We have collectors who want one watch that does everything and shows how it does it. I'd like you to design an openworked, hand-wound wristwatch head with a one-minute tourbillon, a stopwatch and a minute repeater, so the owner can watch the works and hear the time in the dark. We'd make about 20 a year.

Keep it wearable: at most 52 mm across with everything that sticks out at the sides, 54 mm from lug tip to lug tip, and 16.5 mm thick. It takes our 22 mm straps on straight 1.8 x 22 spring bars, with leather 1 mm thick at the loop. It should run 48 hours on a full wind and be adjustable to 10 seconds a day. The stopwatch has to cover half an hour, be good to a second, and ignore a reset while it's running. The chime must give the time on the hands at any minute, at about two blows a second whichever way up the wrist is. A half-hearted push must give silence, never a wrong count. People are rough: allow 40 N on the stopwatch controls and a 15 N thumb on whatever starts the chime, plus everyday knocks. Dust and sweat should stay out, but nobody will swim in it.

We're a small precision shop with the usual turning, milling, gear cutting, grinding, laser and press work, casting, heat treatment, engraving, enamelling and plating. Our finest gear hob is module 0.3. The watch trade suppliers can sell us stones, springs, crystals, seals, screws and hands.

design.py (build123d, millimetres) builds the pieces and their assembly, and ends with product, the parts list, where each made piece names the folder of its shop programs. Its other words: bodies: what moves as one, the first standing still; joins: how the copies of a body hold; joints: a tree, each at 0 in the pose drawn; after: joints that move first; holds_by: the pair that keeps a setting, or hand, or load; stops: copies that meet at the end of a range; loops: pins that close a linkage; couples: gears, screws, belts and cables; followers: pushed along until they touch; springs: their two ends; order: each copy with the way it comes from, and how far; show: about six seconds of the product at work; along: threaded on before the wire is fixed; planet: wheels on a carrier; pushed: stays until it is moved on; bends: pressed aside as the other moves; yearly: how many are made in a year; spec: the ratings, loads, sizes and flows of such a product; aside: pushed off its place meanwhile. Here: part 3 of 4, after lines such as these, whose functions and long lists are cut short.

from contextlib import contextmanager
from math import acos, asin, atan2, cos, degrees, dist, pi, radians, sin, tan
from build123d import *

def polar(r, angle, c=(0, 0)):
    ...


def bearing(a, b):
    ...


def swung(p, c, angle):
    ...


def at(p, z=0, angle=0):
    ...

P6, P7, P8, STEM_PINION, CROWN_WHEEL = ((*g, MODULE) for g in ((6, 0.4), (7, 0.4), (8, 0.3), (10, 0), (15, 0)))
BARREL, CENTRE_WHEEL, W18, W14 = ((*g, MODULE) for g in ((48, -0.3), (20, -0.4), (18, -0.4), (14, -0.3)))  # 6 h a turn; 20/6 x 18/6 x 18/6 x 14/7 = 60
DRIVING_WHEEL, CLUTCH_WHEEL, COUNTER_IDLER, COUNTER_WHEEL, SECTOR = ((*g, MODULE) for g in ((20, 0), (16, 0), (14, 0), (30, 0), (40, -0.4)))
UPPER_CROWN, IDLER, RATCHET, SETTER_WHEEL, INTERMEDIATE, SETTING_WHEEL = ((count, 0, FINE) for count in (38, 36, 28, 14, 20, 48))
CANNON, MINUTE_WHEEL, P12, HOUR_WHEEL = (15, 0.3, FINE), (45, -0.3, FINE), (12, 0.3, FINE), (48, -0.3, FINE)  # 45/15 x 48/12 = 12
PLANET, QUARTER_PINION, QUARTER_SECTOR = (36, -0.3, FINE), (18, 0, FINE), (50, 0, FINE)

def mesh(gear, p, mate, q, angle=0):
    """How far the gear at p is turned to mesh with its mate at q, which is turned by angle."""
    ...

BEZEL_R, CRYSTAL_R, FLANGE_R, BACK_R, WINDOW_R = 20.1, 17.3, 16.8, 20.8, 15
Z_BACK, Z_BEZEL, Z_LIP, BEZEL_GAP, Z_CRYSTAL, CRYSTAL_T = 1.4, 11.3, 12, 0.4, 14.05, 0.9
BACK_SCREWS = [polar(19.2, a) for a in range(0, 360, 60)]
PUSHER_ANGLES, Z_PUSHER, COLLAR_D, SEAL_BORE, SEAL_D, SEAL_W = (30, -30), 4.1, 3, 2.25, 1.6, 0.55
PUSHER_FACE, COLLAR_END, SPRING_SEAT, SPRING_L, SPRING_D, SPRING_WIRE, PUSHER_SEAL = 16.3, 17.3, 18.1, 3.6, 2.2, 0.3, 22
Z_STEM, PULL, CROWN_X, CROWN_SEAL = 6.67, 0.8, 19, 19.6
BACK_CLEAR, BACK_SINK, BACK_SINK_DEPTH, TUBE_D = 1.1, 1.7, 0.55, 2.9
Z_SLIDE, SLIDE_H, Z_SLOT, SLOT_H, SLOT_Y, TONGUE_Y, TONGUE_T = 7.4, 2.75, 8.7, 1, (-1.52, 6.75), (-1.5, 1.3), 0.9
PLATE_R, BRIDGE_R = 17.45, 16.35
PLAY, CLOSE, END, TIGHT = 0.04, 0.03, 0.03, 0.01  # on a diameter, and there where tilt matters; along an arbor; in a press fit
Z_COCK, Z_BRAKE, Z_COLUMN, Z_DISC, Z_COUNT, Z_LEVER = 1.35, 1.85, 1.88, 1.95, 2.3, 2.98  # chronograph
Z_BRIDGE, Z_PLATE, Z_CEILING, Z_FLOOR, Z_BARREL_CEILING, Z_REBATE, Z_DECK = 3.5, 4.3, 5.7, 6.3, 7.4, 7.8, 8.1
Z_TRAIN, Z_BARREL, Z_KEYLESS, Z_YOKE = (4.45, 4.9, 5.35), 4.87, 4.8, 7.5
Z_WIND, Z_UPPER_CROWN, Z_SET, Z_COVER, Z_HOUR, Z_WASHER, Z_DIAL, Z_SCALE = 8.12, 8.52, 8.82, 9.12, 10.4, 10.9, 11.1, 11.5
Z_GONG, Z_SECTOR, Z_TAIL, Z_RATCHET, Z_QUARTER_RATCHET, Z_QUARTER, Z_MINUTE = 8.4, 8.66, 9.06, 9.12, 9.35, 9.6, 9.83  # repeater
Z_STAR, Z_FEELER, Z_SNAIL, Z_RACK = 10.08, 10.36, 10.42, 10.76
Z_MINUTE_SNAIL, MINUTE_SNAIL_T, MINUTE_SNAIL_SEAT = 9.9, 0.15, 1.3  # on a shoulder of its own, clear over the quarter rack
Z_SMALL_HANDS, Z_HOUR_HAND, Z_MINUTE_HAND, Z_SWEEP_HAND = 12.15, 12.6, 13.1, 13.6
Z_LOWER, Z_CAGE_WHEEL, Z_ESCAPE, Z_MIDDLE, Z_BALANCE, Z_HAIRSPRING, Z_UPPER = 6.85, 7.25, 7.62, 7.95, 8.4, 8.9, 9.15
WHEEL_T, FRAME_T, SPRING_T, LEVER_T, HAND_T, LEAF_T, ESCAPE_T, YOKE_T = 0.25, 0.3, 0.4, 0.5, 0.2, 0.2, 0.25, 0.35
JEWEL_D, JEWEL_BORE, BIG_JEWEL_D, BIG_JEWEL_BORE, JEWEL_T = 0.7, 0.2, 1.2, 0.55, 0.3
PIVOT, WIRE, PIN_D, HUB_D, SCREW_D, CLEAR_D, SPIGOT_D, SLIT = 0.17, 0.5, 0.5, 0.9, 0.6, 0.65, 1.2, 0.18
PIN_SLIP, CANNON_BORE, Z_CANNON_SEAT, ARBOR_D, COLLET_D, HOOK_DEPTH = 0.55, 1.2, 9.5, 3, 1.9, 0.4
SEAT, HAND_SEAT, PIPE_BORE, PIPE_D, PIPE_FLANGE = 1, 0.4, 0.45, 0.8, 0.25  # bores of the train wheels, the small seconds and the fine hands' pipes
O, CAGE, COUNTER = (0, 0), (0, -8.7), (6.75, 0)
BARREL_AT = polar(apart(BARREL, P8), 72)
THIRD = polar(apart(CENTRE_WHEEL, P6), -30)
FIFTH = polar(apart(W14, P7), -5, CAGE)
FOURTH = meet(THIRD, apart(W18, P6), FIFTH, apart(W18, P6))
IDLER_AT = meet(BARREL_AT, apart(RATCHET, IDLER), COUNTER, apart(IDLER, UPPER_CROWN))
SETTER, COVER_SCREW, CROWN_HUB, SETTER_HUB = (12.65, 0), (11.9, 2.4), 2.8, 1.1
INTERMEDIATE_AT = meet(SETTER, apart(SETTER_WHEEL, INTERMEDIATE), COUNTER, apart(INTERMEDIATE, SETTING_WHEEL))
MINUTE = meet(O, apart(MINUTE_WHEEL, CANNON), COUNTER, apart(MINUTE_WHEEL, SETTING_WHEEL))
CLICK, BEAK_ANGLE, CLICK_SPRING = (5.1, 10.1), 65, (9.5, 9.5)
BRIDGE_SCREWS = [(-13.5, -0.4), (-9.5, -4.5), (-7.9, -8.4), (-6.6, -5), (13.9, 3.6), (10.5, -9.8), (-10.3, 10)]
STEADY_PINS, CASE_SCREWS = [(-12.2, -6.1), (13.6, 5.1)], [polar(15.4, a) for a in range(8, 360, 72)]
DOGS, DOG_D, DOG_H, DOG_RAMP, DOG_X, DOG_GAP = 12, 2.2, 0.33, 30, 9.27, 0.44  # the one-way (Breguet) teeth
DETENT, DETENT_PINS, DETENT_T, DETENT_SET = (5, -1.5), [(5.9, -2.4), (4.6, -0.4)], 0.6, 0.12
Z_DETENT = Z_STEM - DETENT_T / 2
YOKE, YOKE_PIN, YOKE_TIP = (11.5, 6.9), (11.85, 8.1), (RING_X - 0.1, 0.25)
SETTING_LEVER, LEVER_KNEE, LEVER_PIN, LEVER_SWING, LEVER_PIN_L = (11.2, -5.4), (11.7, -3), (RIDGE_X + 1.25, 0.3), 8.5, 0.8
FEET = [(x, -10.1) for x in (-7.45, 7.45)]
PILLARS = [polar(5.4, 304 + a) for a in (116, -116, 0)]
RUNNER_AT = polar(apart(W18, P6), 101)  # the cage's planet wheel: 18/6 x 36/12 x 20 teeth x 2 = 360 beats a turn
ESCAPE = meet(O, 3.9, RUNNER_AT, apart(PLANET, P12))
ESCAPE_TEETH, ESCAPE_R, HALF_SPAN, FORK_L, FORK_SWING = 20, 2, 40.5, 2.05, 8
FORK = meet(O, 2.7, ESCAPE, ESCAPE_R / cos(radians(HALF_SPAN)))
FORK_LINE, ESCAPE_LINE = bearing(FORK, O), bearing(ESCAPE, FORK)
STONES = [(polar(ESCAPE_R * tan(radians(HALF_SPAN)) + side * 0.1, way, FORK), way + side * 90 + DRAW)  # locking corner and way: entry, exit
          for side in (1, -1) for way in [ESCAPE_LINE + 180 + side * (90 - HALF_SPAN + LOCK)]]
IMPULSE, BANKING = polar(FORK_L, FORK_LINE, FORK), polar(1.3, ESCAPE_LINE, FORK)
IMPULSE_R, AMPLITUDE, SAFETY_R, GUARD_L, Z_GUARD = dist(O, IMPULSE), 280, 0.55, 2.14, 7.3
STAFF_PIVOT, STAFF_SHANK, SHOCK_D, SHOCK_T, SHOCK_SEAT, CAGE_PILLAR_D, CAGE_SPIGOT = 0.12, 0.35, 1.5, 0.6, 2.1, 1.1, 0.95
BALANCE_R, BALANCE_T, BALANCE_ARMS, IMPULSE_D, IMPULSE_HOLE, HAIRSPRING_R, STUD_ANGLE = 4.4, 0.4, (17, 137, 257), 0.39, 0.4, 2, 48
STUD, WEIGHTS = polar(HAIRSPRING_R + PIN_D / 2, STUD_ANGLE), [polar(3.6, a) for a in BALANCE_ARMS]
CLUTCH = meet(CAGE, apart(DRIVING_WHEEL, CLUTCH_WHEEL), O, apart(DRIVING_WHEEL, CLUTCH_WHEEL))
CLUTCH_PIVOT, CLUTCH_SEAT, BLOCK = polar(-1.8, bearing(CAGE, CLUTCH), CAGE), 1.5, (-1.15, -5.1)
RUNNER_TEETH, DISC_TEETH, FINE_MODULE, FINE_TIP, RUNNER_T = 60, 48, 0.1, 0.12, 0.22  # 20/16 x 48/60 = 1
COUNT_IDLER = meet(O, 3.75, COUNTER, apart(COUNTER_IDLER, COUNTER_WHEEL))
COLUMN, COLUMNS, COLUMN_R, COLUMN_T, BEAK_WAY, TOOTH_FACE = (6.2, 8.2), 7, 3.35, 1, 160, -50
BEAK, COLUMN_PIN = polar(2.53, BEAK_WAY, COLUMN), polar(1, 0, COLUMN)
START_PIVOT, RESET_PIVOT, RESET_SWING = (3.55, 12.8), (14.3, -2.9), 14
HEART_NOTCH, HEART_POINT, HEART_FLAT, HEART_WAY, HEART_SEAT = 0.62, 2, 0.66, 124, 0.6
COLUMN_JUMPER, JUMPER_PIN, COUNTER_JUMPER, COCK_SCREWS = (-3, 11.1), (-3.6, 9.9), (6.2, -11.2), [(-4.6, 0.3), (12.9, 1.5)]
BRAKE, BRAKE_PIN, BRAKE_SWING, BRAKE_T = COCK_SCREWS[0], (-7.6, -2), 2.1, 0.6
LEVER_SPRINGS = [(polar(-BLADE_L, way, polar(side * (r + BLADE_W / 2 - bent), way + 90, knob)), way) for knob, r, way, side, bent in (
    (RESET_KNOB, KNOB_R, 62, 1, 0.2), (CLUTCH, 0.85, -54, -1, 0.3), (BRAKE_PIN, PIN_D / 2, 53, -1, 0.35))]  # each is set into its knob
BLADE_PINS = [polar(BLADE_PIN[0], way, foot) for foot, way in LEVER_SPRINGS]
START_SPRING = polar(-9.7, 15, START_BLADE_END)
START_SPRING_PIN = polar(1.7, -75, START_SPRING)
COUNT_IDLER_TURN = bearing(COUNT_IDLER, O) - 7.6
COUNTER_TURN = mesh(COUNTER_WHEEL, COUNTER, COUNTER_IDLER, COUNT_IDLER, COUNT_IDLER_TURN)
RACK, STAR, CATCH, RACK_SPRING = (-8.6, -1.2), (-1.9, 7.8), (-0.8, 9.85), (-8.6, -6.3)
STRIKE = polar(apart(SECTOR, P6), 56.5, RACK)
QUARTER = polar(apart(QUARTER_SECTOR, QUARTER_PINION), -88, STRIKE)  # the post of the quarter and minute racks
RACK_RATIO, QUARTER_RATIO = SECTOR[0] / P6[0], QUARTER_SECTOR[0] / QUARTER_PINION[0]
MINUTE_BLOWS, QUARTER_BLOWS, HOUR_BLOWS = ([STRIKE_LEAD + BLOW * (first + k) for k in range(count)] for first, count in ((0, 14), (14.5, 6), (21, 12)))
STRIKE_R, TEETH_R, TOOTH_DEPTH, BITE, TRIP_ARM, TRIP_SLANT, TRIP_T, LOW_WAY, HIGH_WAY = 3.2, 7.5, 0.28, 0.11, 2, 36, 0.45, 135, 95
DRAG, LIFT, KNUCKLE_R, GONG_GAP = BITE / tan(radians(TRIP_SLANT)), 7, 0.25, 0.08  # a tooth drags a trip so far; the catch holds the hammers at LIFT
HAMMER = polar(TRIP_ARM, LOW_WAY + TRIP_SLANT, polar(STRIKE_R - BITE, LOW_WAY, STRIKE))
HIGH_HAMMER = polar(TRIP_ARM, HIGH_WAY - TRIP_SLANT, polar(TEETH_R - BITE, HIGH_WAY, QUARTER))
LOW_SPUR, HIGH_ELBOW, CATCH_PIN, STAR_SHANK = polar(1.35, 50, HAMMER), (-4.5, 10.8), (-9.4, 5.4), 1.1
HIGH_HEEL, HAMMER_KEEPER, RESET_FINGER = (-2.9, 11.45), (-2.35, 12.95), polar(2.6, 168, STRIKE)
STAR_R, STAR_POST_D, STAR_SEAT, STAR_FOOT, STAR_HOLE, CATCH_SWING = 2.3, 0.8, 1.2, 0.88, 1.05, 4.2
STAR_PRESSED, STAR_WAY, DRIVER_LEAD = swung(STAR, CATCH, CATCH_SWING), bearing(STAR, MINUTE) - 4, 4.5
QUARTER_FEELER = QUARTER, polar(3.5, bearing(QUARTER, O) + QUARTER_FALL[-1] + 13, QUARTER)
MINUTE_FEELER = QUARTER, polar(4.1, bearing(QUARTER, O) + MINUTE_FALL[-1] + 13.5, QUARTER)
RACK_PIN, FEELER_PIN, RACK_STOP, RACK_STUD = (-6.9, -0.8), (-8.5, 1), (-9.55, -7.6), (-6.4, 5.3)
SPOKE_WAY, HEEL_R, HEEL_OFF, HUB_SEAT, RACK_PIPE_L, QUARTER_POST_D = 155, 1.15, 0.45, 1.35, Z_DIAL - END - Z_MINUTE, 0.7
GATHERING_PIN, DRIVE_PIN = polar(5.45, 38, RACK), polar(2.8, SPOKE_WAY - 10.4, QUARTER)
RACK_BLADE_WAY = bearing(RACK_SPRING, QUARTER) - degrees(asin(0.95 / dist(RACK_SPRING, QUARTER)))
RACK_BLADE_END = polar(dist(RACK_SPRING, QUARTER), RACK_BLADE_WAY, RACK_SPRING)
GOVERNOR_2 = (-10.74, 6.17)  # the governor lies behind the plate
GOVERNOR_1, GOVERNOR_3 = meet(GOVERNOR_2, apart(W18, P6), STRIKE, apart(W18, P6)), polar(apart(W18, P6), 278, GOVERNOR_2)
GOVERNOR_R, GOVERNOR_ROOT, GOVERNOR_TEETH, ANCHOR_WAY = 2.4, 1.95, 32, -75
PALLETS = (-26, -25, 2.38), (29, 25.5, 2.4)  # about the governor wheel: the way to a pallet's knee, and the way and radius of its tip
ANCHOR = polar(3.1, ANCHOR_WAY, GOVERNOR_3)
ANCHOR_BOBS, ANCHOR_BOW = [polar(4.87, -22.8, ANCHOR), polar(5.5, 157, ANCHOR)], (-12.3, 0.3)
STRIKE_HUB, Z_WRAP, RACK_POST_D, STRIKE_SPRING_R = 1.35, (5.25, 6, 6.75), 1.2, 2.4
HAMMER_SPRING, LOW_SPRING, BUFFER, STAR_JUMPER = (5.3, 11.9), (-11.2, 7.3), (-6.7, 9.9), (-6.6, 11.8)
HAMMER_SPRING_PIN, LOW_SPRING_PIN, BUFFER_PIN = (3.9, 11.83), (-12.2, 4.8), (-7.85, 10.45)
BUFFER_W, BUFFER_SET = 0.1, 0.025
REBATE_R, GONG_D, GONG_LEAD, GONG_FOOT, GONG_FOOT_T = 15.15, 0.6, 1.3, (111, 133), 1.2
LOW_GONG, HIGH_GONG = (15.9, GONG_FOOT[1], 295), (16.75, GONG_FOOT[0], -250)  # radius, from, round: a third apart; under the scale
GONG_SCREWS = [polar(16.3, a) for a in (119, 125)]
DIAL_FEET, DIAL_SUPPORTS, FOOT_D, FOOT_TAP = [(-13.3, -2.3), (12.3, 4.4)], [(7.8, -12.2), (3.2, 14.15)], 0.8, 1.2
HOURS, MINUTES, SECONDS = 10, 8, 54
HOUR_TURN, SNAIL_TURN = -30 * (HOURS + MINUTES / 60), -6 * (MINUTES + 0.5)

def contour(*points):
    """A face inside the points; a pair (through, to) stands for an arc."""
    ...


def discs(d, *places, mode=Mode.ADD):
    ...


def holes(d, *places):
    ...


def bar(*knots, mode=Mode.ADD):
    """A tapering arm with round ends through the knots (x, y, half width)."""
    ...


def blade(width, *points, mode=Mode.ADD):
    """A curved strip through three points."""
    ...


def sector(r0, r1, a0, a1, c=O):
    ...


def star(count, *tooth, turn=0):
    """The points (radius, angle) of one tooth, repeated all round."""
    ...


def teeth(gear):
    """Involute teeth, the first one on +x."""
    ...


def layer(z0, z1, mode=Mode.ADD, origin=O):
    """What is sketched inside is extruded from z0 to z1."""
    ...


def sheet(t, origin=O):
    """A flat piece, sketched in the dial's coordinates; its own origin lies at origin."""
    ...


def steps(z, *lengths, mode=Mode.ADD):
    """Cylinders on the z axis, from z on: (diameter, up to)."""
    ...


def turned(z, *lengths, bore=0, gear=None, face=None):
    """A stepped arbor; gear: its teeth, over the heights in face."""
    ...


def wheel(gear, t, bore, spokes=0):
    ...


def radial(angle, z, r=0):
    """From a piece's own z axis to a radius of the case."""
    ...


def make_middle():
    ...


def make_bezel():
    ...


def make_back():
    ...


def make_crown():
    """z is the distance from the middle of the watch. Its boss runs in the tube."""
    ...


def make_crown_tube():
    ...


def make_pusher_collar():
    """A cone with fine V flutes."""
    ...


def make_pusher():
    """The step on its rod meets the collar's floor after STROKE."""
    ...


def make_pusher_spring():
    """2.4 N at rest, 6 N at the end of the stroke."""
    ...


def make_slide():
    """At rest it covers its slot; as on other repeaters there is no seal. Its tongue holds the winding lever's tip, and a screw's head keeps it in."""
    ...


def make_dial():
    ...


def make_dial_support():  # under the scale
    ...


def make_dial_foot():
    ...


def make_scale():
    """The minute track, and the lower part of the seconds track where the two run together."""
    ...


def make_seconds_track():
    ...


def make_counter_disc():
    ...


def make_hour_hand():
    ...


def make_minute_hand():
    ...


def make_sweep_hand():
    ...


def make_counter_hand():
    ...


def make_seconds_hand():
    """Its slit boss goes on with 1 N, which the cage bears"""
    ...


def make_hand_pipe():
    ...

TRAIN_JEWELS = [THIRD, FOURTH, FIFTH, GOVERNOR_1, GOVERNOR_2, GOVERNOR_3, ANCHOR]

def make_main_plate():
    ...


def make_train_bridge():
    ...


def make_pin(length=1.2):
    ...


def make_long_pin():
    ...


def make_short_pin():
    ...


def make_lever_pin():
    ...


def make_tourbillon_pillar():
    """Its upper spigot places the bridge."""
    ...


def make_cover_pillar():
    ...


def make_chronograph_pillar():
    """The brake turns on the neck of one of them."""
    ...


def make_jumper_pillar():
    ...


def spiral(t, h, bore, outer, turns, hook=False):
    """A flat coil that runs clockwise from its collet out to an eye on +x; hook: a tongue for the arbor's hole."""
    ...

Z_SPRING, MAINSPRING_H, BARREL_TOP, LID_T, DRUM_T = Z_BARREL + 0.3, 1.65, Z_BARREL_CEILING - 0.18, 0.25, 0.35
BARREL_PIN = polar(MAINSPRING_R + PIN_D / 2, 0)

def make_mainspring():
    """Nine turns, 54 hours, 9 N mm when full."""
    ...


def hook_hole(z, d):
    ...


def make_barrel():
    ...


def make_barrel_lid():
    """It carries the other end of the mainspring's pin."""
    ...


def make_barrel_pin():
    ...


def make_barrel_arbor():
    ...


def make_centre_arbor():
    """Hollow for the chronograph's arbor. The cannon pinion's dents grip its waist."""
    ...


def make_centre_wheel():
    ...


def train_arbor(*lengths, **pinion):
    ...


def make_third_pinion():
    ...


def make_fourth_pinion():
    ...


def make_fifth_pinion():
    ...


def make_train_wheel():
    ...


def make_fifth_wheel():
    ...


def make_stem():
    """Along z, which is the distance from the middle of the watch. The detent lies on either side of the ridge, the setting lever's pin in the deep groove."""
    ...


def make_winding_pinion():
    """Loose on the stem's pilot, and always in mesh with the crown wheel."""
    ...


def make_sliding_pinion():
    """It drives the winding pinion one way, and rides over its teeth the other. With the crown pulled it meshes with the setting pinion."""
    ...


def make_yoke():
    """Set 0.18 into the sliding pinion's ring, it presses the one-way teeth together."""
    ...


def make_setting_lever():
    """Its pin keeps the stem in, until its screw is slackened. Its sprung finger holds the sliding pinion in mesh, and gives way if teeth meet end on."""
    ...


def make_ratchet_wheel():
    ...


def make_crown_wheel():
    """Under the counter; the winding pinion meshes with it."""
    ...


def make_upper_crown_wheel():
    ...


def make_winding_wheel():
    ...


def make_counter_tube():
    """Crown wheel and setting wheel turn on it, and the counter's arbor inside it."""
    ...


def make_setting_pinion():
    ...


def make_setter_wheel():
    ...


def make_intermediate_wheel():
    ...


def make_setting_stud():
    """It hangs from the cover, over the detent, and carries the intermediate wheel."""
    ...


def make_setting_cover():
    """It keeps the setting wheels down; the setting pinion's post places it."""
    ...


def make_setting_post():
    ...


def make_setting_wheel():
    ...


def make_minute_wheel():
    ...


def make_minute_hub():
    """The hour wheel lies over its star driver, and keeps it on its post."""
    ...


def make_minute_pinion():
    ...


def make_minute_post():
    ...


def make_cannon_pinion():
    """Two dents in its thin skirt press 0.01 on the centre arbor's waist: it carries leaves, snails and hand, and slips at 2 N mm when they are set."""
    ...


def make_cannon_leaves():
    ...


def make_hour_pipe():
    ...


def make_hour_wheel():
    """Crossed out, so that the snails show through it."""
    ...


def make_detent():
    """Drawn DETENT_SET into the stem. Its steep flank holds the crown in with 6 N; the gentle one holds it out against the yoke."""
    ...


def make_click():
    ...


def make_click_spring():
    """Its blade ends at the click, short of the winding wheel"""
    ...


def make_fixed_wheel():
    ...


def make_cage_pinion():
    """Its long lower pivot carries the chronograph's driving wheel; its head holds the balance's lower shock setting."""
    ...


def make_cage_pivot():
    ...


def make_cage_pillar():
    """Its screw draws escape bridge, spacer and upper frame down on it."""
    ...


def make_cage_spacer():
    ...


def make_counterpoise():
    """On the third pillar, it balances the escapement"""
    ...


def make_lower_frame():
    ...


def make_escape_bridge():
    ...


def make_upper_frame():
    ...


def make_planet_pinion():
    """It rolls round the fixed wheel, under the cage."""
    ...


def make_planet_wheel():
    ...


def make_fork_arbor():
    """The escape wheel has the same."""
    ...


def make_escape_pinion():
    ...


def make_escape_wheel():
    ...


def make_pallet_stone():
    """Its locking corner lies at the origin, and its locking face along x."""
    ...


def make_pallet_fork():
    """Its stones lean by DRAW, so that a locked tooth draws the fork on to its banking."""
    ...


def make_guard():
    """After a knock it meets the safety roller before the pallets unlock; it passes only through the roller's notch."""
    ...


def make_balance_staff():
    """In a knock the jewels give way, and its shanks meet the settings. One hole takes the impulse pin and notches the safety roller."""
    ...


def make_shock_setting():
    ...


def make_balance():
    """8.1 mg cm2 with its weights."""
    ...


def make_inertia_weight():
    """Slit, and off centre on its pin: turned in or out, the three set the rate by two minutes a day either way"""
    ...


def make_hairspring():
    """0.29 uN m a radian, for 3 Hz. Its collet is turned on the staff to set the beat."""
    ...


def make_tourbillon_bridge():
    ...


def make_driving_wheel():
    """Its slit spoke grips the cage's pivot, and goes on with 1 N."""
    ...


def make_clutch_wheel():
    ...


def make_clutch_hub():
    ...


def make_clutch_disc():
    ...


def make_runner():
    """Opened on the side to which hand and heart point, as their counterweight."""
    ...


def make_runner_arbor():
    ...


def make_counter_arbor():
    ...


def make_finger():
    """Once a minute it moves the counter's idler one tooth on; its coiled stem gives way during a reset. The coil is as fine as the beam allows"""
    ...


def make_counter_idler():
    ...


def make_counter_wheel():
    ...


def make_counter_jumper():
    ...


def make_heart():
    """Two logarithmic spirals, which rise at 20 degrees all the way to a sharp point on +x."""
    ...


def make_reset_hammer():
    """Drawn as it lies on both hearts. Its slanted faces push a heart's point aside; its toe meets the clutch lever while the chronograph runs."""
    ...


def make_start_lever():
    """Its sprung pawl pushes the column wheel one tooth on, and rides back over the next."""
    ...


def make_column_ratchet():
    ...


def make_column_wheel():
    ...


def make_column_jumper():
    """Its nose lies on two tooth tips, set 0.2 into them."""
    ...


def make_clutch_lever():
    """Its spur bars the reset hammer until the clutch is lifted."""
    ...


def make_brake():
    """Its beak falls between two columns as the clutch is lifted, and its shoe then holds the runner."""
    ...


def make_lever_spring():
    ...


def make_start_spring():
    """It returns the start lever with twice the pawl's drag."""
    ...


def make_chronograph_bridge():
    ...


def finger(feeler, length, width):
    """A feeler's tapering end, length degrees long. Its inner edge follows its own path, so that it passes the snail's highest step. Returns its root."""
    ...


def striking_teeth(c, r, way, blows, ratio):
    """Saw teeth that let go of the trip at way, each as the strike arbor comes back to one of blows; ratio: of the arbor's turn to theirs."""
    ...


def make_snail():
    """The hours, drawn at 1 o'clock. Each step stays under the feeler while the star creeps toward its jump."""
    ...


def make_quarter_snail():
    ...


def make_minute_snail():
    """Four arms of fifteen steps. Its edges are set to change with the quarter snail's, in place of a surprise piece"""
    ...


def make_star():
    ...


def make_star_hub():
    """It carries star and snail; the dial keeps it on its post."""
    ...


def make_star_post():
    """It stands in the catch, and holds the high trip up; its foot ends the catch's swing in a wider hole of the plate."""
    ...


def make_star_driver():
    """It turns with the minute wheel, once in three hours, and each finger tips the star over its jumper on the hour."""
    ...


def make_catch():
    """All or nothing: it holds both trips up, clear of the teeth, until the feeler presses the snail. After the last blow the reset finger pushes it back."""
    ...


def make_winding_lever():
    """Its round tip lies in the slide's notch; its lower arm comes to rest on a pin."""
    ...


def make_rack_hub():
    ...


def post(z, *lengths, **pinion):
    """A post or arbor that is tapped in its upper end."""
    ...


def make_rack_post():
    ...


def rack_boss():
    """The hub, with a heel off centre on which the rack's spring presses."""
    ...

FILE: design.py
def make_quarter_rack():
    """Its three teeth give the high blows of the quarters, its pin gathers the minute rack, and the tail of its bow poises it.
    The curved spoke is shaped so that the gathering pin moves it in step with the strike arbor."""
    on = lambda r, a: polar(r, a, QUARTER)
    blows = striking_teeth(QUARTER, TEETH_R, HIGH_WAY, QUARTER_BLOWS[1::2], QUARTER_RATIO)
    track = [swung(swung(GATHERING_PIN, RACK, -turn / RACK_RATIO), QUARTER, turn / QUARTER_RATIO) for turn in (0, HOUR_BLOWS[0] / 2, HOUR_BLOWS[0])]
    with sheet(LEAF_T, QUARTER) as p:
        add(Pos(*QUARTER) * teeth(QUARTER_SECTOR) & sector(3.05, 4, 82.8, 147.6, QUARTER))
        bar(finger(QUARTER_FEELER, 13, 0.25), (*on(3.3, 86), 0.2))
        add(contour(on(3.1, 88), *track, QUARTER, on(2, 118), on(3.1, 104)))
        blade(PIN_D, *track, mode=Mode.SUBTRACT)
        bar((*QUARTER, 0.3), (*on(3.3, 150), 0.3), (*on(5.7, 170), 0.3))
        discs(1.1, DRIVE_PIN)
        add(contour(on(6.75, 128), *blows, (on(6.65, 154), on(6.05, 180)), (on(5.95, 200), on(6, 219)), on(5.7, 219), (on(5.4, 200), on(5.4, 180)),
                    (on(5.95, 159), on(6.7, 143)), (on(6.75, 135), on(6.75, 128))))
        rack_boss()
        holes(PIN_D, DRIVE_PIN)
    return p.part


def make_minute_rack():
    """Fourteen teeth; as many as fell past the high trip are struck."""
    on = lambda r, a: polar(r, a, QUARTER)
    with sheet(LEAF_T, QUARTER) as p:
        add(contour(on(6.8, 97.5), *striking_teeth(QUARTER, TEETH_R, HIGH_WAY, MINUTE_BLOWS, QUARTER_RATIO), on(6.7, 129.5), (on(6.75, 112), on(6.8, 97.5))))
        bar((*QUARTER, 0.25), (*on(3.4, SPOKE_WAY), 0.25), (*on(5.1, 140), 0.25), (*on(6.9, 125.5), 0.25))
        bar(finger(MINUTE_FEELER, 32, 0.36), (*on(3.1, 91), 0.2), (*QUARTER, 0.22))
        rack_boss()
    return p.part

def make_rack_spring():
    """Set 0.1 into the heel of the fallen rack."""
    with sheet(LEAF_T, RACK_SPRING) as p:
        bar((*RACK_STOP, 0.5), (*RACK_SPRING, 0.75))
        bar((*RACK_SPRING, 0.1), (*polar(0.25, RACK_BLADE_WAY, RACK_BLADE_END), 0.1))
        holes(CLEAR_D, RACK_SPRING)
        holes(PIN_D, RACK_STOP)
    return p.part

def make_strike_arbor():
    return post(Z_DISC + 0.4, (HUB_D + TIGHT, Z_BRIDGE - END), (SEAT - PLAY, Z_WRAP[1] + END), (SEAT + TIGHT, Z_BARREL_CEILING - END), (SPIGOT_D - PLAY, Z_WIND),
                (SPIGOT_D + TIGHT, Z_RATCHET + LEAF_T), (SEAT - CLOSE, Z_MINUTE), gear=P6, face=(Z_WIND + LEVER_T, Z_RATCHET))


def make_strike_wheel():
    """Loose on its arbor. A wrap spring on its hub and the collar drives it in the strike, and slips while the slide is pushed."""
    return turned(Z_PLATE + END, (STRIKE_HUB, Z_WRAP[1]), gear=W18, face=(Z_TRAIN[0], Z_TRAIN[0] + WHEEL_T), bore=SEAT)


def make_strike_collar():
    return turned(Z_WRAP[1] + END, (STRIKE_HUB, Z_BARREL_CEILING - END), bore=SEAT)


def make_hour_ratchet():
    """Twelve teeth; as many as were wound back past the low trip each lift the hammer once."""
    with sheet(LEAF_T, STRIKE) as p:
        add(contour(STRIKE, *striking_teeth(STRIKE, STRIKE_R, LOW_WAY, HOUR_BLOWS, -1)))
        discs(3.9, STRIKE)
        holes(SPIGOT_D, STRIKE)
    return p.part


def make_quarter_ratchet():
    """The quarter rack turns it by its pinion; its three teeth give the low blow that follows each high one."""
    with sheet(LEAF_T, STRIKE) as p:
        add(contour(STRIKE, *striking_teeth(STRIKE, STRIKE_R, LOW_WAY, QUARTER_BLOWS[::2], -1)))
        discs(2.1, STRIKE)
        holes(HUB_SEAT, STRIKE)
    return p.part


def make_quarter_pinion():
    return wheel(QUARTER_PINION, WHEEL_T, HUB_SEAT)


def make_quarter_hub():
    """Loose on the strike arbor, under a screw."""
    return turned(Z_QUARTER_RATCHET, (HUB_SEAT + 2 * TIGHT, Z_MINUTE - END), bore=SEAT)


def make_strike_collet():
    with BuildPart() as p:
        add(turned(Z_DISC + 0.4, (COLLET_D, Z_BRIDGE - END), bore=HUB_D))
        hook_hole(Z_LEVER, COLLET_D)
    return p.part


def make_strike_spring():
    """Pinned 1.2 turns from free: 1.8 N mm at rest, twice what a hammer takes, and 2.6 at twelve."""
    return spiral(0.11, 0.8, COLLET_D, STRIKE_SPRING_R, 7, hook=True)


def make_governor_wheel():
    with sheet(WHEEL_T) as p:
        add(star(GOVERNOR_TEETH, (GOVERNOR_ROOT, -6.5), (GOVERNOR_R, -0.4), (GOVERNOR_R, 0.4), (GOVERNOR_ROOT, 0)))
        holes(SEAT)
    return p.part


def make_anchor():
    """Rocked to and fro by the governor wheel, it sets the pace: two blows a second. Its two bobs poise it, so it runs in any position."""
    with sheet(1.1, ANCHOR) as p:
        for knee, way, r in PALLETS:
            bar((*ANCHOR, 0.6), (*polar(3.05, ANCHOR_WAY + knee, GOVERNOR_3), 0.3), (*polar(r, ANCHOR_WAY + way, GOVERNOR_3), 0.05))
        bar((*ANCHOR, 0.6), (*polar(2.5, bearing(ANCHOR, ANCHOR_BOBS[0]), ANCHOR), 0.3), (*ANCHOR_BOBS[0], 1.2))
        bar((*ANCHOR, 0.6), (-11.2, -0.5, 0.25), (*ANCHOR_BOW, 0.22), (*ANCHOR_BOBS[1], 0.25))
        discs(2.4, ANCHOR_BOBS[1])
        holes(SCREW_D, ANCHOR)
    return p.part


def make_anchor_arbor():
    return train_arbor((SCREW_D + TIGHT, Z_CEILING - END))


def make_hammer():
    """The low hammer, drawn lifted, as the catch holds it."""
    up = lambda q: swung(q, HAMMER, LIFT)
    with sheet(LEVER_T, HAMMER) as p:
        bar((*HAMMER, 0.45), (-10.05, 6.5, 0.3), (-10.65, 4.6, 0.35), (-11.5, 2.4, 0.55), (*up(polar(LOW_GONG[0] - GONG_D / 2 - GONG_GAP - 1, 169)), 1))
        bar((*HAMMER, 0.3), (*up(LOW_SPUR), KNUCKLE_R))
        discs(1.7, HAMMER)
        holes(SPIGOT_D, HAMMER)
    return p.part


def make_high_hammer():
    """Drawn lifted. A screw in its slot keeps it down."""
    up = lambda q: swung(q, HIGH_HAMMER, -LIFT)
    with sheet(LEVER_T, HIGH_HAMMER) as p:
        bar((*HIGH_HAMMER, 0.45), (*HIGH_ELBOW, 0.4), (-3.4, 12.4, 0.55))
        add(contour((-3.5, 11.7), (1.7, 11.85), ((0.6, 13.6), (-1.2, 14.2)), ((-2.4, 14.1), (-3.6, 13.5))))
        bar((-0.2, 13.2, 0.8), (*up(polar(HIGH_GONG[0] - GONG_D / 2 - GONG_GAP - 0.7, 91)), 0.7))
        bar((-3.2, 12.2, 0.4), (*HIGH_HEEL, KNUCKLE_R))
        discs(1.7, HIGH_HAMMER)
        bar((*HAMMER_KEEPER, 0.48), (*swung(HAMMER_KEEPER, HIGH_HAMMER, -LIFT - 1.5), 0.48), mode=Mode.SUBTRACT)
        holes(SPIGOT_D, HIGH_HAMMER)
    return p.part


def hammer_hub(trip, bore):
    return turned(Z_WIND, (SPIGOT_D + 2 * TIGHT, Z_WIND + LEVER_T), (1.45, trip), (SPIGOT_D + 2 * TIGHT, trip + TRIP_T), bore=bore)


def make_hammer_hub():
    return hammer_hub(Z_RATCHET - 0.02, HUB_D)


def make_high_hammer_hub():
    return hammer_hub(Z_QUARTER - 0.02, CLEAR_D)


def make_hammer_post():
    return turned(Z_BARREL_CEILING, (SCREW_D + TIGHT, Z_MINUTE + LEAF_T))


def trip(pivot, c, r, way, side, *tail):
    """Thick enough for two rows of teeth, which draw its hook along until it slips off; its blade lets them pass the other way. The catch bears on its tail."""
    on = lambda u, v: swung(polar(side * u, way - 90, polar(r - BITE + v, way, c)), pivot, side * LIFT)
    with sheet(TRIP_T, pivot) as p:
        discs(1.7, pivot)
        bar((*pivot, 0.4), (*on(-2.15, 0.5), 0.18))
        bar((*on(-2.15, 0.42), 0.055), (*on(0.1, 0.3), 0.055))
        add(contour(on(0, 0.3), on(0, 0), on(0.03, 0), on(0.2, 0.3)))
        bar((*pivot, 0.4), *[(*q, KNUCKLE_R) for q in tail])
        holes(SPIGOT_D, pivot)
    return p.part


def make_trip():
    """Its tail is a ramp, down which the catch's pin lets it sink to rest."""
    track = CATCH_PIN, swung(swung(CATCH_PIN, CATCH, 0.85 * CATCH_SWING), HAMMER, LIFT)
    return trip(HAMMER, STRIKE, STRIKE_R, LOW_WAY, 1, *[polar(KNUCKLE_R + PIN_D / 2, bearing(*track) + 90, q) for q in track])


def make_high_trip():
    return trip(HIGH_HAMMER, QUARTER, TEETH_R, HIGH_WAY, -1, polar(STAR_SHANK / 2 + KNUCKLE_R, 196, STAR))


HIGH_BLADE_END = polar(KNUCKLE_R + 0.09 - 0.34, -88, HIGH_HEEL)  # each hammer spring is set 0.1 to 0.2 into its hammer at rest
LOW_BLADE_END = polar(KNUCKLE_R + 0.05 - 0.26, 140, swung(LOW_SPUR, HAMMER, LIFT))


def make_hammer_spring():
    with sheet(LEVER_T, HAMMER_SPRING) as p:
        bar((6.4, 12, 0.5), (5.4, 12.2, 0.8), (4, 11.85, 0.55), (2.5, 11.55, 0.2))
        bar((2.5, 11.55, 0.09), (*polar(0.4, 182, HIGH_BLADE_END), 0.09))
        holes(CLEAR_D, HAMMER_SPRING)
        holes(PIN_D, HAMMER_SPRING_PIN)
    return p.part


def make_low_hammer_spring():
    with sheet(LEVER_T, LOW_SPRING) as p:
        bar((*LOW_SPRING_PIN, 0.5), (-11.6, 6.2, 0.35), (*LOW_SPRING, 0.65))
        blade(0.1, (-11.4, 7.7), (-9.9, 8.8), LOW_BLADE_END)
        holes(CLEAR_D, LOW_SPRING)
        holes(PIN_D, LOW_SPRING_PIN)
    return p.part


def make_buffer_spring():
    """Bent BUFFER_SET by each hammer at rest, its two blades give way to a blow, and then hold the hammers just clear of the gongs."""
    with sheet(LEVER_T, BUFFER) as p:
        bar((*BUFFER_PIN, 0.5), (*BUFFER, 0.65), (-5.8, 8.7, 0.2))
        for foot, knuckle, r, way in (((-6.65, 9.4), LOW_SPUR, KNUCKLE_R, -40), ((-5.7, 8.7), swung(HIGH_ELBOW, HIGH_HAMMER, LIFT), 0.4, 167)):
            end = polar(r + BUFFER_W / 2 - BUFFER_SET, way, knuckle)
            bar((*foot, BUFFER_W / 2), (*polar(0.15, bearing(foot, end), end), BUFFER_W / 2))
        holes(CLEAR_D, BUFFER)
        holes(PIN_D, BUFFER_PIN)
    return p.part


def gong_start(r, start, span):
    """Where a gong's straight end lies in the foot, and its heading."""
    way = start + (90 if span > 0 else -90)
    return polar(-GONG_LEAD, way, polar(r, start)), way


def gong(r, start, span):
    end, way = gong_start(r, start, span)
    with BuildPart() as p:
        with BuildLine(Plane.XY.offset(Z_GONG)):
            Line(end, polar(r, start))
            ThreePointArc(*[polar(r, start + span * k / 2) for k in range(3)])
        with BuildSketch(Plane((*end, Z_GONG), z_dir=(*polar(1, way), 0))):
            Circle(GONG_D / 2)
        sweep()
    return p.part


def make_gong():
    return gong(*LOW_GONG)


def make_high_gong():
    return gong(*HIGH_GONG)


def make_gong_foot():
    """The two wires are soldered into the slots in its ends."""
    with sheet(GONG_FOOT_T) as p:
        add(sector(REBATE_R + 0.05, PLATE_R - 0.05, *GONG_FOOT))
        holes(CLEAR_D, *GONG_SCREWS)
        for end, way in (gong_start(*g) for g in (LOW_GONG, HIGH_GONG)):
            with Locations(at(end, 0, way)):
                Rectangle(GONG_LEAD + 0.1, GONG_D + CLOSE, align=(Align.MIN, Align.CENTER), mode=Mode.SUBTRACT)
    return p.part


# ---------------------------------------------------------------- bought parts
SCREWS = {  # thread, pitch, its length, head across and high, shoulder
    "Screw": (SCREW_D, 0.15, 0.8, 1.1, 0.28, 0), "Long screw": (SCREW_D, 0.15, 1.2, 1.1, 0.28, 0), "Tourbillon screw": (SCREW_D, 0.15, 1.5, 1.5, 0.35, 0),
    "Bridge screw": (0.8, 0.2, 4.6, 1.3, 0.3, 0), "Case screw": (0.8, 0.2, 0.7, 2.8, 0.5, 0), "Back screw": (1, 0.25, 2.3, 1.6, 0.5, 0),
    "Pusher screw": (SCREW_D, 0.15, 1, 2.4, COLLAR_END - PUSHER_FACE, 0),
    "Shoulder screw": (SCREW_D, 0.15, 0.6, 1.25, 0.3, 0.55), "Long shoulder screw": (SCREW_D, 0.15, 0.6, 1.1, 0.3, 1.25),
    "Lever screw": (SCREW_D, 0.15, 0.6, 2, 0.3, LEVER_T + END), "Column screw": (SCREW_D, 0.15, 0.6, 1.25, 0.3, Z_BRIDGE - Z_COLUMN + END),
    "Clutch screw": (SCREW_D, 0.15, 0.48, 1.25, 0.3, 1.25), "Spring screw": (SCREW_D, 0.15, 0.9, 1.1, 0.28, 0), "Cage screw": (SCREW_D, 0.15, 2.2, 1.1, 0.28, 0),
    "Dial screw": (SCREW_D, 0.15, 1.2, 1.1, 0.28, 0), "Rack screw": (SCREW_D, 0.15, 0.8, 1.6, 0.26, 0), "Arbor screw": (SCREW_D, 0.15, 0.8, 1.25, 0.22, 0),
    "Hammer screw": (SCREW_D, 0.15, 1, 1.25, 0.3, 1.48), "Wheel screw": (SCREW_D, 0.15, 0.6, 1.25, 0.3, 0.68), "Gong screw": (SCREW_D, 0.15, 2.4, 1.1, 0.28, 0),
    "Catch screw": (SCREW_D, 0.15, 0.6, 1.5, 0.5, 0.6), "Release screw": (SCREW_D, 0.15, 0.7, 1.25, 0.3, Z_YOKE - Z_PLATE + END)}


def make_screw(name):
    """Its origin lies on the face that it is drawn down on."""
    d, _, length, head, high, shoulder = SCREWS[name]
    with BuildPart() as p:
        steps(-length, (d, 0), *[(HUB_D - PLAY, shoulder)] * bool(shoulder), (head, shoulder + high))
        with layer(shoulder + high - 0.15, shoulder + high, Mode.SUBTRACT):
            Rectangle(head + 1, 0.16)
    return p.part


def make_ring(bore, cord):
    with BuildPart() as p:
        Torus((bore + cord) / 2, cord / 2)
    return p.part


if __name__ == "__main__":
    FLIP = Rot(180, 0, 0)
    screw = {name: make_screw(name) for name in SCREWS}
    jewel, big_jewel = turned(0, (JEWEL_D + TIGHT, JEWEL_T), bore=JEWEL_BORE), turned(0, (BIG_JEWEL_D + TIGHT, JEWEL_T), bore=BIG_JEWEL_BORE)
    pin, long_pin, short_pin, lever_pin = make_pin(), make_long_pin(), make_short_pin(), make_lever_pin()
    train_wheel, third, fourth, fifth = make_train_wheel(), make_third_pinion(), make_fourth_pinion(), make_fifth_pinion()
    seal, heart, cage = make_ring(SEAL_D, 0.4), make_heart(), at(CAGE)
    pushers = [radial(a, Z_PUSHER) for a in PUSHER_ANGLES]

    # the winding wheels are phased from the click, the stem's mates from its pinions, the motion work from the hour wheel
    ratchet_turn = BEAK_ANGLE + 180 / RATCHET[0]
    idler_turn = mesh(IDLER, IDLER_AT, RATCHET, BARREL_AT, ratchet_turn)
    setting_turn = mesh(SETTING_WHEEL, COUNTER, MINUTE_WHEEL, MINUTE)
    intermediate_turn = mesh(INTERMEDIATE, INTERMEDIATE_AT, SETTING_WHEEL, COUNTER, setting_turn)
    stem, fork_arbor = radial(0, Z_STEM), make_fork_arbor()
    barrel_turn = ratchet_turn
    strike_spring, runner_turn = at(STRIKE, 0, 180), mesh((DISC_TEETH, 0), CLUTCH, (RUNNER_TEETH, 0), O)

    assembly = Compound(children=[
        make_middle(),  # Middle-1
        make_bezel(),  # Bezel-1
        make_back(),  # Back-1
        turned(Z_CRYSTAL, (2 * CRYSTAL_R, Z_CRYSTAL + CRYSTAL_T)),  # Crystal-1
        turned(0.1, (2 * WINDOW_R, 1)),  # Back crystal-1
        at(O, 1.87) * make_ring(34, 0.6),  # Back seal-1
        at(O, Z_LIP + BEZEL_GAP / 2) * make_ring(35.5, 0.5),  # Bezel seal-1
        *[at(q, BACK_SINK_DEPTH) * FLIP * screw["Back screw"] for q in BACK_SCREWS],  # Back screw
        *[at(q, Z_BRIDGE - END) * FLIP * screw["Case screw"] for q in CASE_SCREWS],  # Case screw
        stem * make_crown(),  # Crown-1
        stem * make_crown_tube(),  # Crown tube-1
        stem * at(O, CROWN_SEAL + SEAL_W / 2) * seal,  # Seal-1
        *[place * at(O, PUSHER_SEAL + SEAL_W / 2) * seal for place in pushers],  # Seal
        *[place * make_pusher_collar() for place in pushers],  # Pusher collar
        *[place * make_pusher() for place in pushers],  # Pusher
        *[place * at(O, SPRING_SEAT) * make_pusher_spring() for place in pushers],  # Pusher spring
        *[place * at(O, COLLAR_END) * FLIP * screw["Pusher screw"] for place in pushers],  # Pusher screw
        at(O, Z_SLIDE) * make_slide(),  # Slide-1
        at(O, Z_DIAL) * make_dial(),  # Dial-1
        *[at(q) * make_dial_foot() for q in DIAL_FEET],  # Dial foot
        *[at(q) * make_dial_support() for q in DIAL_SUPPORTS],  # Dial support
        *[at(q, Z_SCALE, 70) * screw["Dial screw"] for q in DIAL_FEET],  # Dial screw
        at(O, Z_SCALE) * make_scale(),  # Scale-1
        at(CAGE, Z_SCALE) * make_seconds_track(),  # Seconds track-1
        at(COUNTER, Z_SCALE) * make_counter_disc(),  # Counter disc-1

        at(O, Z_HOUR_HAND, HOUR_TURN) * make_hour_hand(),  # Hour hand-1
        at(O, Z_MINUTE_HAND, -6 * MINUTES) * make_minute_hand(),  # Minute hand-1
        at(O, Z_SWEEP_HAND) * make_sweep_hand(),  # Sweep hand-1
        at(COUNTER, Z_SMALL_HANDS) * make_counter_hand(),  # Counter hand-1
        *[at(q, z) * make_hand_pipe() for q, z in ((O, Z_SWEEP_HAND), (COUNTER, Z_SMALL_HANDS))],  # Hand pipe
        at(CAGE, Z_SMALL_HANDS, -6 * SECONDS) * make_seconds_hand(),  # Seconds hand-1
        make_main_plate(),  # Main plate-1
        at(O, Z_BRIDGE) * make_train_bridge(),  # Train bridge-1
        *[at(q, Z_DECK, 40 * k) * screw["Bridge screw"] for k, q in enumerate(BRIDGE_SCREWS)],  # Bridge screw
        *[at(q, Z_BRIDGE + 0.1) * long_pin for q in STEADY_PINS],  # Steady pin
        *[at(q, Z_CEILING) * jewel for q in TRAIN_JEWELS],  # Plate jewel
        *[at(q, Z_PLATE - JEWEL_T) * jewel for q in TRAIN_JEWELS],  # Bridge jewel
        *[at(q, Z_PLATE - JEWEL_T) * big_jewel for q in (CAGE, COUNTER)],  # Large jewel
        at(CAGE, Z_DIAL) * big_jewel,  # Large jewel-3
        cage * at(RUNNER_AT, Z_CAGE_WHEEL - END - JEWEL_T) * big_jewel,  # Large jewel-4
        *[at(q, Z_COCK + LEVER_T - JEWEL_T) * turned(0, (BIG_JEWEL_D + TIGHT, JEWEL_T), bore=HAND_SEAT) for q in (O, COUNTER)],  # Arbor jewel
        at(BARREL_AT, 0, barrel_turn) * make_barrel(),  # Barrel-1
        at(BARREL_AT, Z_BARREL, barrel_turn) * make_barrel_lid(),  # Barrel lid-1
        at(BARREL_AT, 0, barrel_turn) * at(BARREL_PIN) * make_barrel_pin(),  # Barrel pin-1
        at(BARREL_AT, 0, barrel_turn) * make_barrel_arbor(),  # Barrel arbor-1
        at(BARREL_AT, Z_SPRING, barrel_turn) * make_mainspring(),  # Mainspring-1
        at(O, 0, mesh(P8, O, BARREL, BARREL_AT, barrel_turn)) * make_centre_arbor(),  # Centre arbor-1
        at(O, Z_TRAIN[0]) * make_centre_wheel(),  # Centre wheel-1
        at(THIRD, 0, mesh(P6, THIRD, CENTRE_WHEEL, O)) * third,  # Third pinion-1
        at(GOVERNOR_1, 0, mesh(P6, GOVERNOR_1, W18, STRIKE)) * third,  # Third pinion-2
        at(FOURTH, 0, mesh(P6, FOURTH, W18, THIRD)) * fourth,  # Fourth pinion-1
        at(GOVERNOR_2, 0, mesh(P6, GOVERNOR_2, W18, GOVERNOR_1)) * fourth,  # Fourth pinion-2
        at(FIFTH, 0, mesh(P6, FIFTH, W18, FOURTH)) * fifth,  # Fifth pinion-1
        at(GOVERNOR_3, 0, mesh(P6, GOVERNOR_3, W18, GOVERNOR_2)) * fifth,  # Fifth pinion-2
        *[at(q, Z_TRAIN[k]) * train_wheel for q, k in ((THIRD, 1), (FOURTH, 2), (GOVERNOR_1, 1), (GOVERNOR_2, 2))],  # Train wheel
        at(FIFTH, Z_TRAIN[0]) * make_fifth_wheel(),  # Fifth wheel-1
        stem * make_stem(),  # Stem-1
        stem * at(O, DOG_X) * make_winding_pinion(),  # Winding pinion-1
        stem * at(O, DOG_X + DOG_GAP) * FLIP * make_sliding_pinion(),  # Sliding pinion-1
        at(YOKE, Z_YOKE) * make_yoke(),  # Yoke-1
        at(SETTING_LEVER, Z_YOKE) * make_setting_lever(),  # Setting lever-1
        at(LEVER_PIN, Z_YOKE + YOKE_T - LEVER_PIN_L) * lever_pin,  # Lever pin-1
        at(SETTING_LEVER, Z_YOKE) * FLIP * screw["Release screw"],  # Release screw-1
        at(DETENT, Z_DETENT) * make_detent(),  # Detent-1
        *[at(q, Z_DETENT + DETENT_T - 1.2) * pin for q in DETENT_PINS],  # Detent pin
        at(COUNTER) * make_counter_tube(),  # Counter tube-1
        at(COUNTER, 0, 180 / CROWN_WHEEL[0]) * make_crown_wheel(),  # Crown wheel-1
        at(COUNTER, Z_UPPER_CROWN, mesh(UPPER_CROWN, COUNTER, IDLER, IDLER_AT, idler_turn)) * make_upper_crown_wheel(),  # Upper crown wheel-1
        at(IDLER_AT, Z_WIND + END, idler_turn) * make_winding_wheel(),  # Winding wheel-1
        at(BARREL_AT, Z_WIND, ratchet_turn) * make_ratchet_wheel(),  # Ratchet wheel-1
        at(CLICK, Z_WIND) * make_click(),  # Click-1
        at(CLICK_SPRING, Z_DECK) * make_click_spring(),  # Click spring-1
        at(SETTER) * make_setting_post(),  # Setting post-1
        at(SETTER, 0, 180 + 180 / P7[0]) * make_setting_pinion(),  # Setting pinion-1
        at(SETTER, Z_SET, mesh(SETTER_WHEEL, SETTER, INTERMEDIATE, INTERMEDIATE_AT, intermediate_turn)) * make_setter_wheel(),  # Setter wheel-1
        at(INTERMEDIATE_AT, Z_SET, intermediate_turn) * make_intermediate_wheel(),  # Intermediate wheel-1
        at(INTERMEDIATE_AT) * make_setting_stud(),  # Setting stud-1
        at(COVER_SCREW, Z_DECK) * make_cover_pillar(),  # Cover pillar-1
        at(O, Z_COVER) * make_setting_cover(),  # Setting cover-1
        at(COUNTER, Z_SET, setting_turn) * make_setting_wheel(),  # Setting wheel-1
        at(MINUTE, Z_SET) * make_minute_wheel(),  # Minute wheel-1
        at(MINUTE) * make_minute_hub(),  # Minute hub-1
        at(MINUTE, Z_STAR + WHEEL_T, mesh(P12, MINUTE, HOUR_WHEEL, O)) * make_minute_pinion(),  # Minute pinion-1
        at(MINUTE) * make_minute_post(),  # Minute post-1
        make_cannon_pinion(),  # Cannon pinion-1
        at(O, Z_SET, mesh(CANNON, O, MINUTE_WHEEL, MINUTE)) * make_cannon_leaves(),  # Cannon leaves-1
        at(O, Z_QUARTER - END, SNAIL_TURN) * make_quarter_snail(),  # Quarter snail-1
        at(O, Z_MINUTE_SNAIL, SNAIL_TURN) * make_minute_snail(),  # Minute snail-1
        make_hour_pipe(),  # Hour pipe-1
        at(O, Z_HOUR) * make_hour_wheel(),  # Hour wheel-1
        turned(Z_WASHER, (3.2, Z_DIAL), bore=2.3),  # Dial washer-1
        cage * make_fixed_wheel(),  # Fixed wheel-1
        at(CAGE, 0, mesh(P7, CAGE, W14, FIFTH)) * make_cage_pinion(),  # Cage pinion-1
        at(CAGE, Z_LOWER) * make_lower_frame(),  # Lower frame-1
        at(CAGE, Z_MIDDLE) * make_escape_bridge(),  # Escape bridge-1
        at(CAGE, Z_UPPER) * make_upper_frame(),  # Upper frame-1
        cage * make_cage_pivot(),  # Cage pivot-1
        *[cage * at(q) * make_cage_pillar() for q in PILLARS],  # Cage pillar
        *[cage * at(q) * make_cage_spacer() for q in PILLARS],  # Cage spacer
        *[cage * at(q, Z_UPPER + FRAME_T, 30) * screw["Cage screw"] for q in PILLARS],  # Cage screw
        at(CAGE, Z_LOWER + FRAME_T) * make_counterpoise(),  # Counterpoise-1
        *[cage * at(q, Z_LOWER) * jewel for q in (ESCAPE, FORK)],  # Cage jewel
        *[cage * at(q, Z_MIDDLE) * jewel for q in (RUNNER_AT, ESCAPE, FORK)],  # Cage jewel
        *[place * make_shock_setting() for place in (at(CAGE, Z_LOWER + FRAME_T - SHOCK_T), at(CAGE, Z_UPPER + SHOCK_T) * FLIP)],  # Shock setting
        cage * at(BANKING, Z_MIDDLE + FRAME_T - 0.6) * short_pin,  # Banking pin-1
        cage * at(STUD, Z_UPPER + FRAME_T - 0.6) * short_pin,  # Stud-1
        cage * at(RUNNER_AT, 0, mesh(P6, RUNNER_AT, W18, O)) * make_planet_pinion(),  # Planet pinion-1
        cage * at(RUNNER_AT, Z_CAGE_WHEEL) * make_planet_wheel(),  # Planet wheel-1
        cage * at(ESCAPE) * fork_arbor,  # Escape arbor-1
        cage * at(ESCAPE, Z_ESCAPE - SPRING_T, mesh(P12, ESCAPE, PLANET, RUNNER_AT)) * make_escape_pinion(),  # Escape pinion-1
        cage * at(ESCAPE, Z_ESCAPE, ESCAPE_LINE - HALF_SPAN - 1.2) * make_escape_wheel(),  # Escape wheel-1
        cage * at(FORK) * fork_arbor,  # Fork arbor-1
        cage * at(FORK, Z_ESCAPE) * make_pallet_fork(),  # Pallet fork-1
        *[cage * at(q, Z_ESCAPE, way) * make_pallet_stone() for q, way in STONES],  # Pallet stone
        cage * at(FORK, Z_GUARD) * make_guard(),  # Guard-1
        at(CAGE, 0, FORK_LINE + 180) * make_balance_staff(),  # Balance staff-1
        cage * at(IMPULSE) * turned(Z_ESCAPE, (IMPULSE_D, Z_BALANCE)),  # Impulse pin-1
        at(CAGE, Z_BALANCE) * make_balance(),  # Balance-1
        *[cage * at(q, Z_BALANCE) * short_pin for q in WEIGHTS],  # Weight pin
        *[cage * at(q, Z_BALANCE + BALANCE_T, bearing(O, q) + 90) * make_inertia_weight() for q in WEIGHTS],  # Inertia weight
        at(CAGE, Z_HAIRSPRING, STUD_ANGLE) * make_hairspring(),  # Hairspring-1
        *[at(q, Z_DECK) * make_tourbillon_pillar() for q in FEET],  # Tourbillon pillar
        at(CAGE, Z_DIAL) * make_tourbillon_bridge(),  # Tourbillon bridge-1
        *[at(q, Z_DIAL + LEVER_T, 10) * screw["Tourbillon screw"] for q in FEET],  # Tourbillon screw
        at(CAGE, Z_COUNT) * make_driving_wheel(),  # Driving wheel-1
        at(CLUTCH, Z_COUNT, mesh(CLUTCH_WHEEL, CLUTCH, DRIVING_WHEEL, CAGE)) * make_clutch_wheel(),  # Clutch wheel-1
        at(CLUTCH) * make_clutch_hub(),  # Clutch hub-1
        at(CLUTCH, Z_DISC + RUNNER_T - FRAME_T, runner_turn) * make_clutch_disc(),  # Clutch disc-1
        at(CLUTCH_PIVOT, Z_LEVER) * make_clutch_lever(),  # Clutch lever-1
        at(BEAK, Z_LEVER + LEVER_T - 1.2) * pin,  # Beak pin-1
        at(BRAKE, Z_BRAKE) * make_brake(),  # Brake-1
        at(BRAKE_PIN, Z_BRAKE + BRAKE_T / 2) * pin,  # Brake pin-1
        make_runner_arbor(),  # Runner arbor-1
        at(O, Z_DISC) * make_runner(),  # Runner-1
        turned(Z_COCK + LEVER_T, (2, Z_DISC), bore=0.6),  # Friction foil-1
        at(O, Z_COUNT + FRAME_T - WHEEL_T, bearing(O, COUNT_IDLER) - 34) * make_finger(),  # Finger-1
        *[at(q, Z_LEVER + END, HEART_WAY) * heart for q in (O, COUNTER)],  # Heart
        at(COUNT_IDLER, 0, COUNT_IDLER_TURN) * make_counter_idler(),  # Counter idler-1
        at(COUNTER) * make_counter_arbor(),  # Counter arbor-1
        at(COUNTER, Z_COUNT, COUNTER_TURN) * make_counter_wheel(),  # Counter wheel-1
        at(COUNTER_JUMPER, Z_COUNT + 0.1) * make_counter_jumper(),  # Counter jumper-1
        at(COUNTER_JUMPER, Z_BRIDGE) * FLIP * make_jumper_pillar(),  # Jumper pillar-1
        at(RESET_PIVOT, Z_LEVER, RESET_SWING) * make_reset_hammer(),  # Reset hammer-1

        at(START_PIVOT, Z_LEVER) * make_start_lever(),  # Start lever-1
        at(COLUMN, Z_COLUMN + COLUMN_T) * make_column_ratchet(),  # Column ratchet-1
        at(COLUMN, Z_COLUMN) * make_column_wheel(),  # Column wheel-1
        at(COLUMN_PIN, Z_BRIDGE - 1.22) * pin,  # Column pin-1
        at(COLUMN_JUMPER, Z_BRIDGE - LEVER_T) * make_column_jumper(),  # Column jumper-1
        *[at(q, Z_BRIDGE - SPRING_T, way) * make_lever_spring() for q, way in LEVER_SPRINGS],  # Lever spring
        at(START_SPRING, Z_BRIDGE - LEVER_T) * make_start_spring(),  # Start spring-1
        *[at(q, Z_BRIDGE - LEVER_T) * pin for q in (START_SPRING_PIN, JUMPER_PIN, *BLADE_PINS)],  # Blade pin
        *[at(q, Z_BRIDGE) * FLIP * make_chronograph_pillar() for q in COCK_SCREWS],  # Chronograph pillar
        at(O, Z_COCK) * make_chronograph_bridge(),  # Chronograph bridge-1
        at(CATCH, Z_DECK) * make_catch(),  # Catch-1
        at(CATCH) * turned(Z_DECK + LEVER_T, (1.7, Z_DECK + LEVER_T + 0.13), bore=HUB_D),  # Catch washer-1
        at(CATCH_PIN, Z_WIND) * pin,  # Catch pin-1
        at(STAR) * make_star_post(),  # Star post-1
        at(STAR) * make_star_hub(),  # Star hub-1
        at(STAR, Z_STAR) * make_star(),  # Star-1
        at(STAR, Z_SNAIL, -30 * (HOURS - 1)) * make_snail(),  # Snail-1
        at(MINUTE, Z_STAR, STAR_WAY + 180 + 2 * MINUTES + DRIVER_LEAD) * make_star_driver(),  # Star driver-1
        at(RACK) * make_rack_post(),  # Rack post-1
        at(RACK) * make_rack_hub(),  # Rack hub-1
        at(RACK, Z_TAIL) * make_winding_lever(),  # Winding lever-1
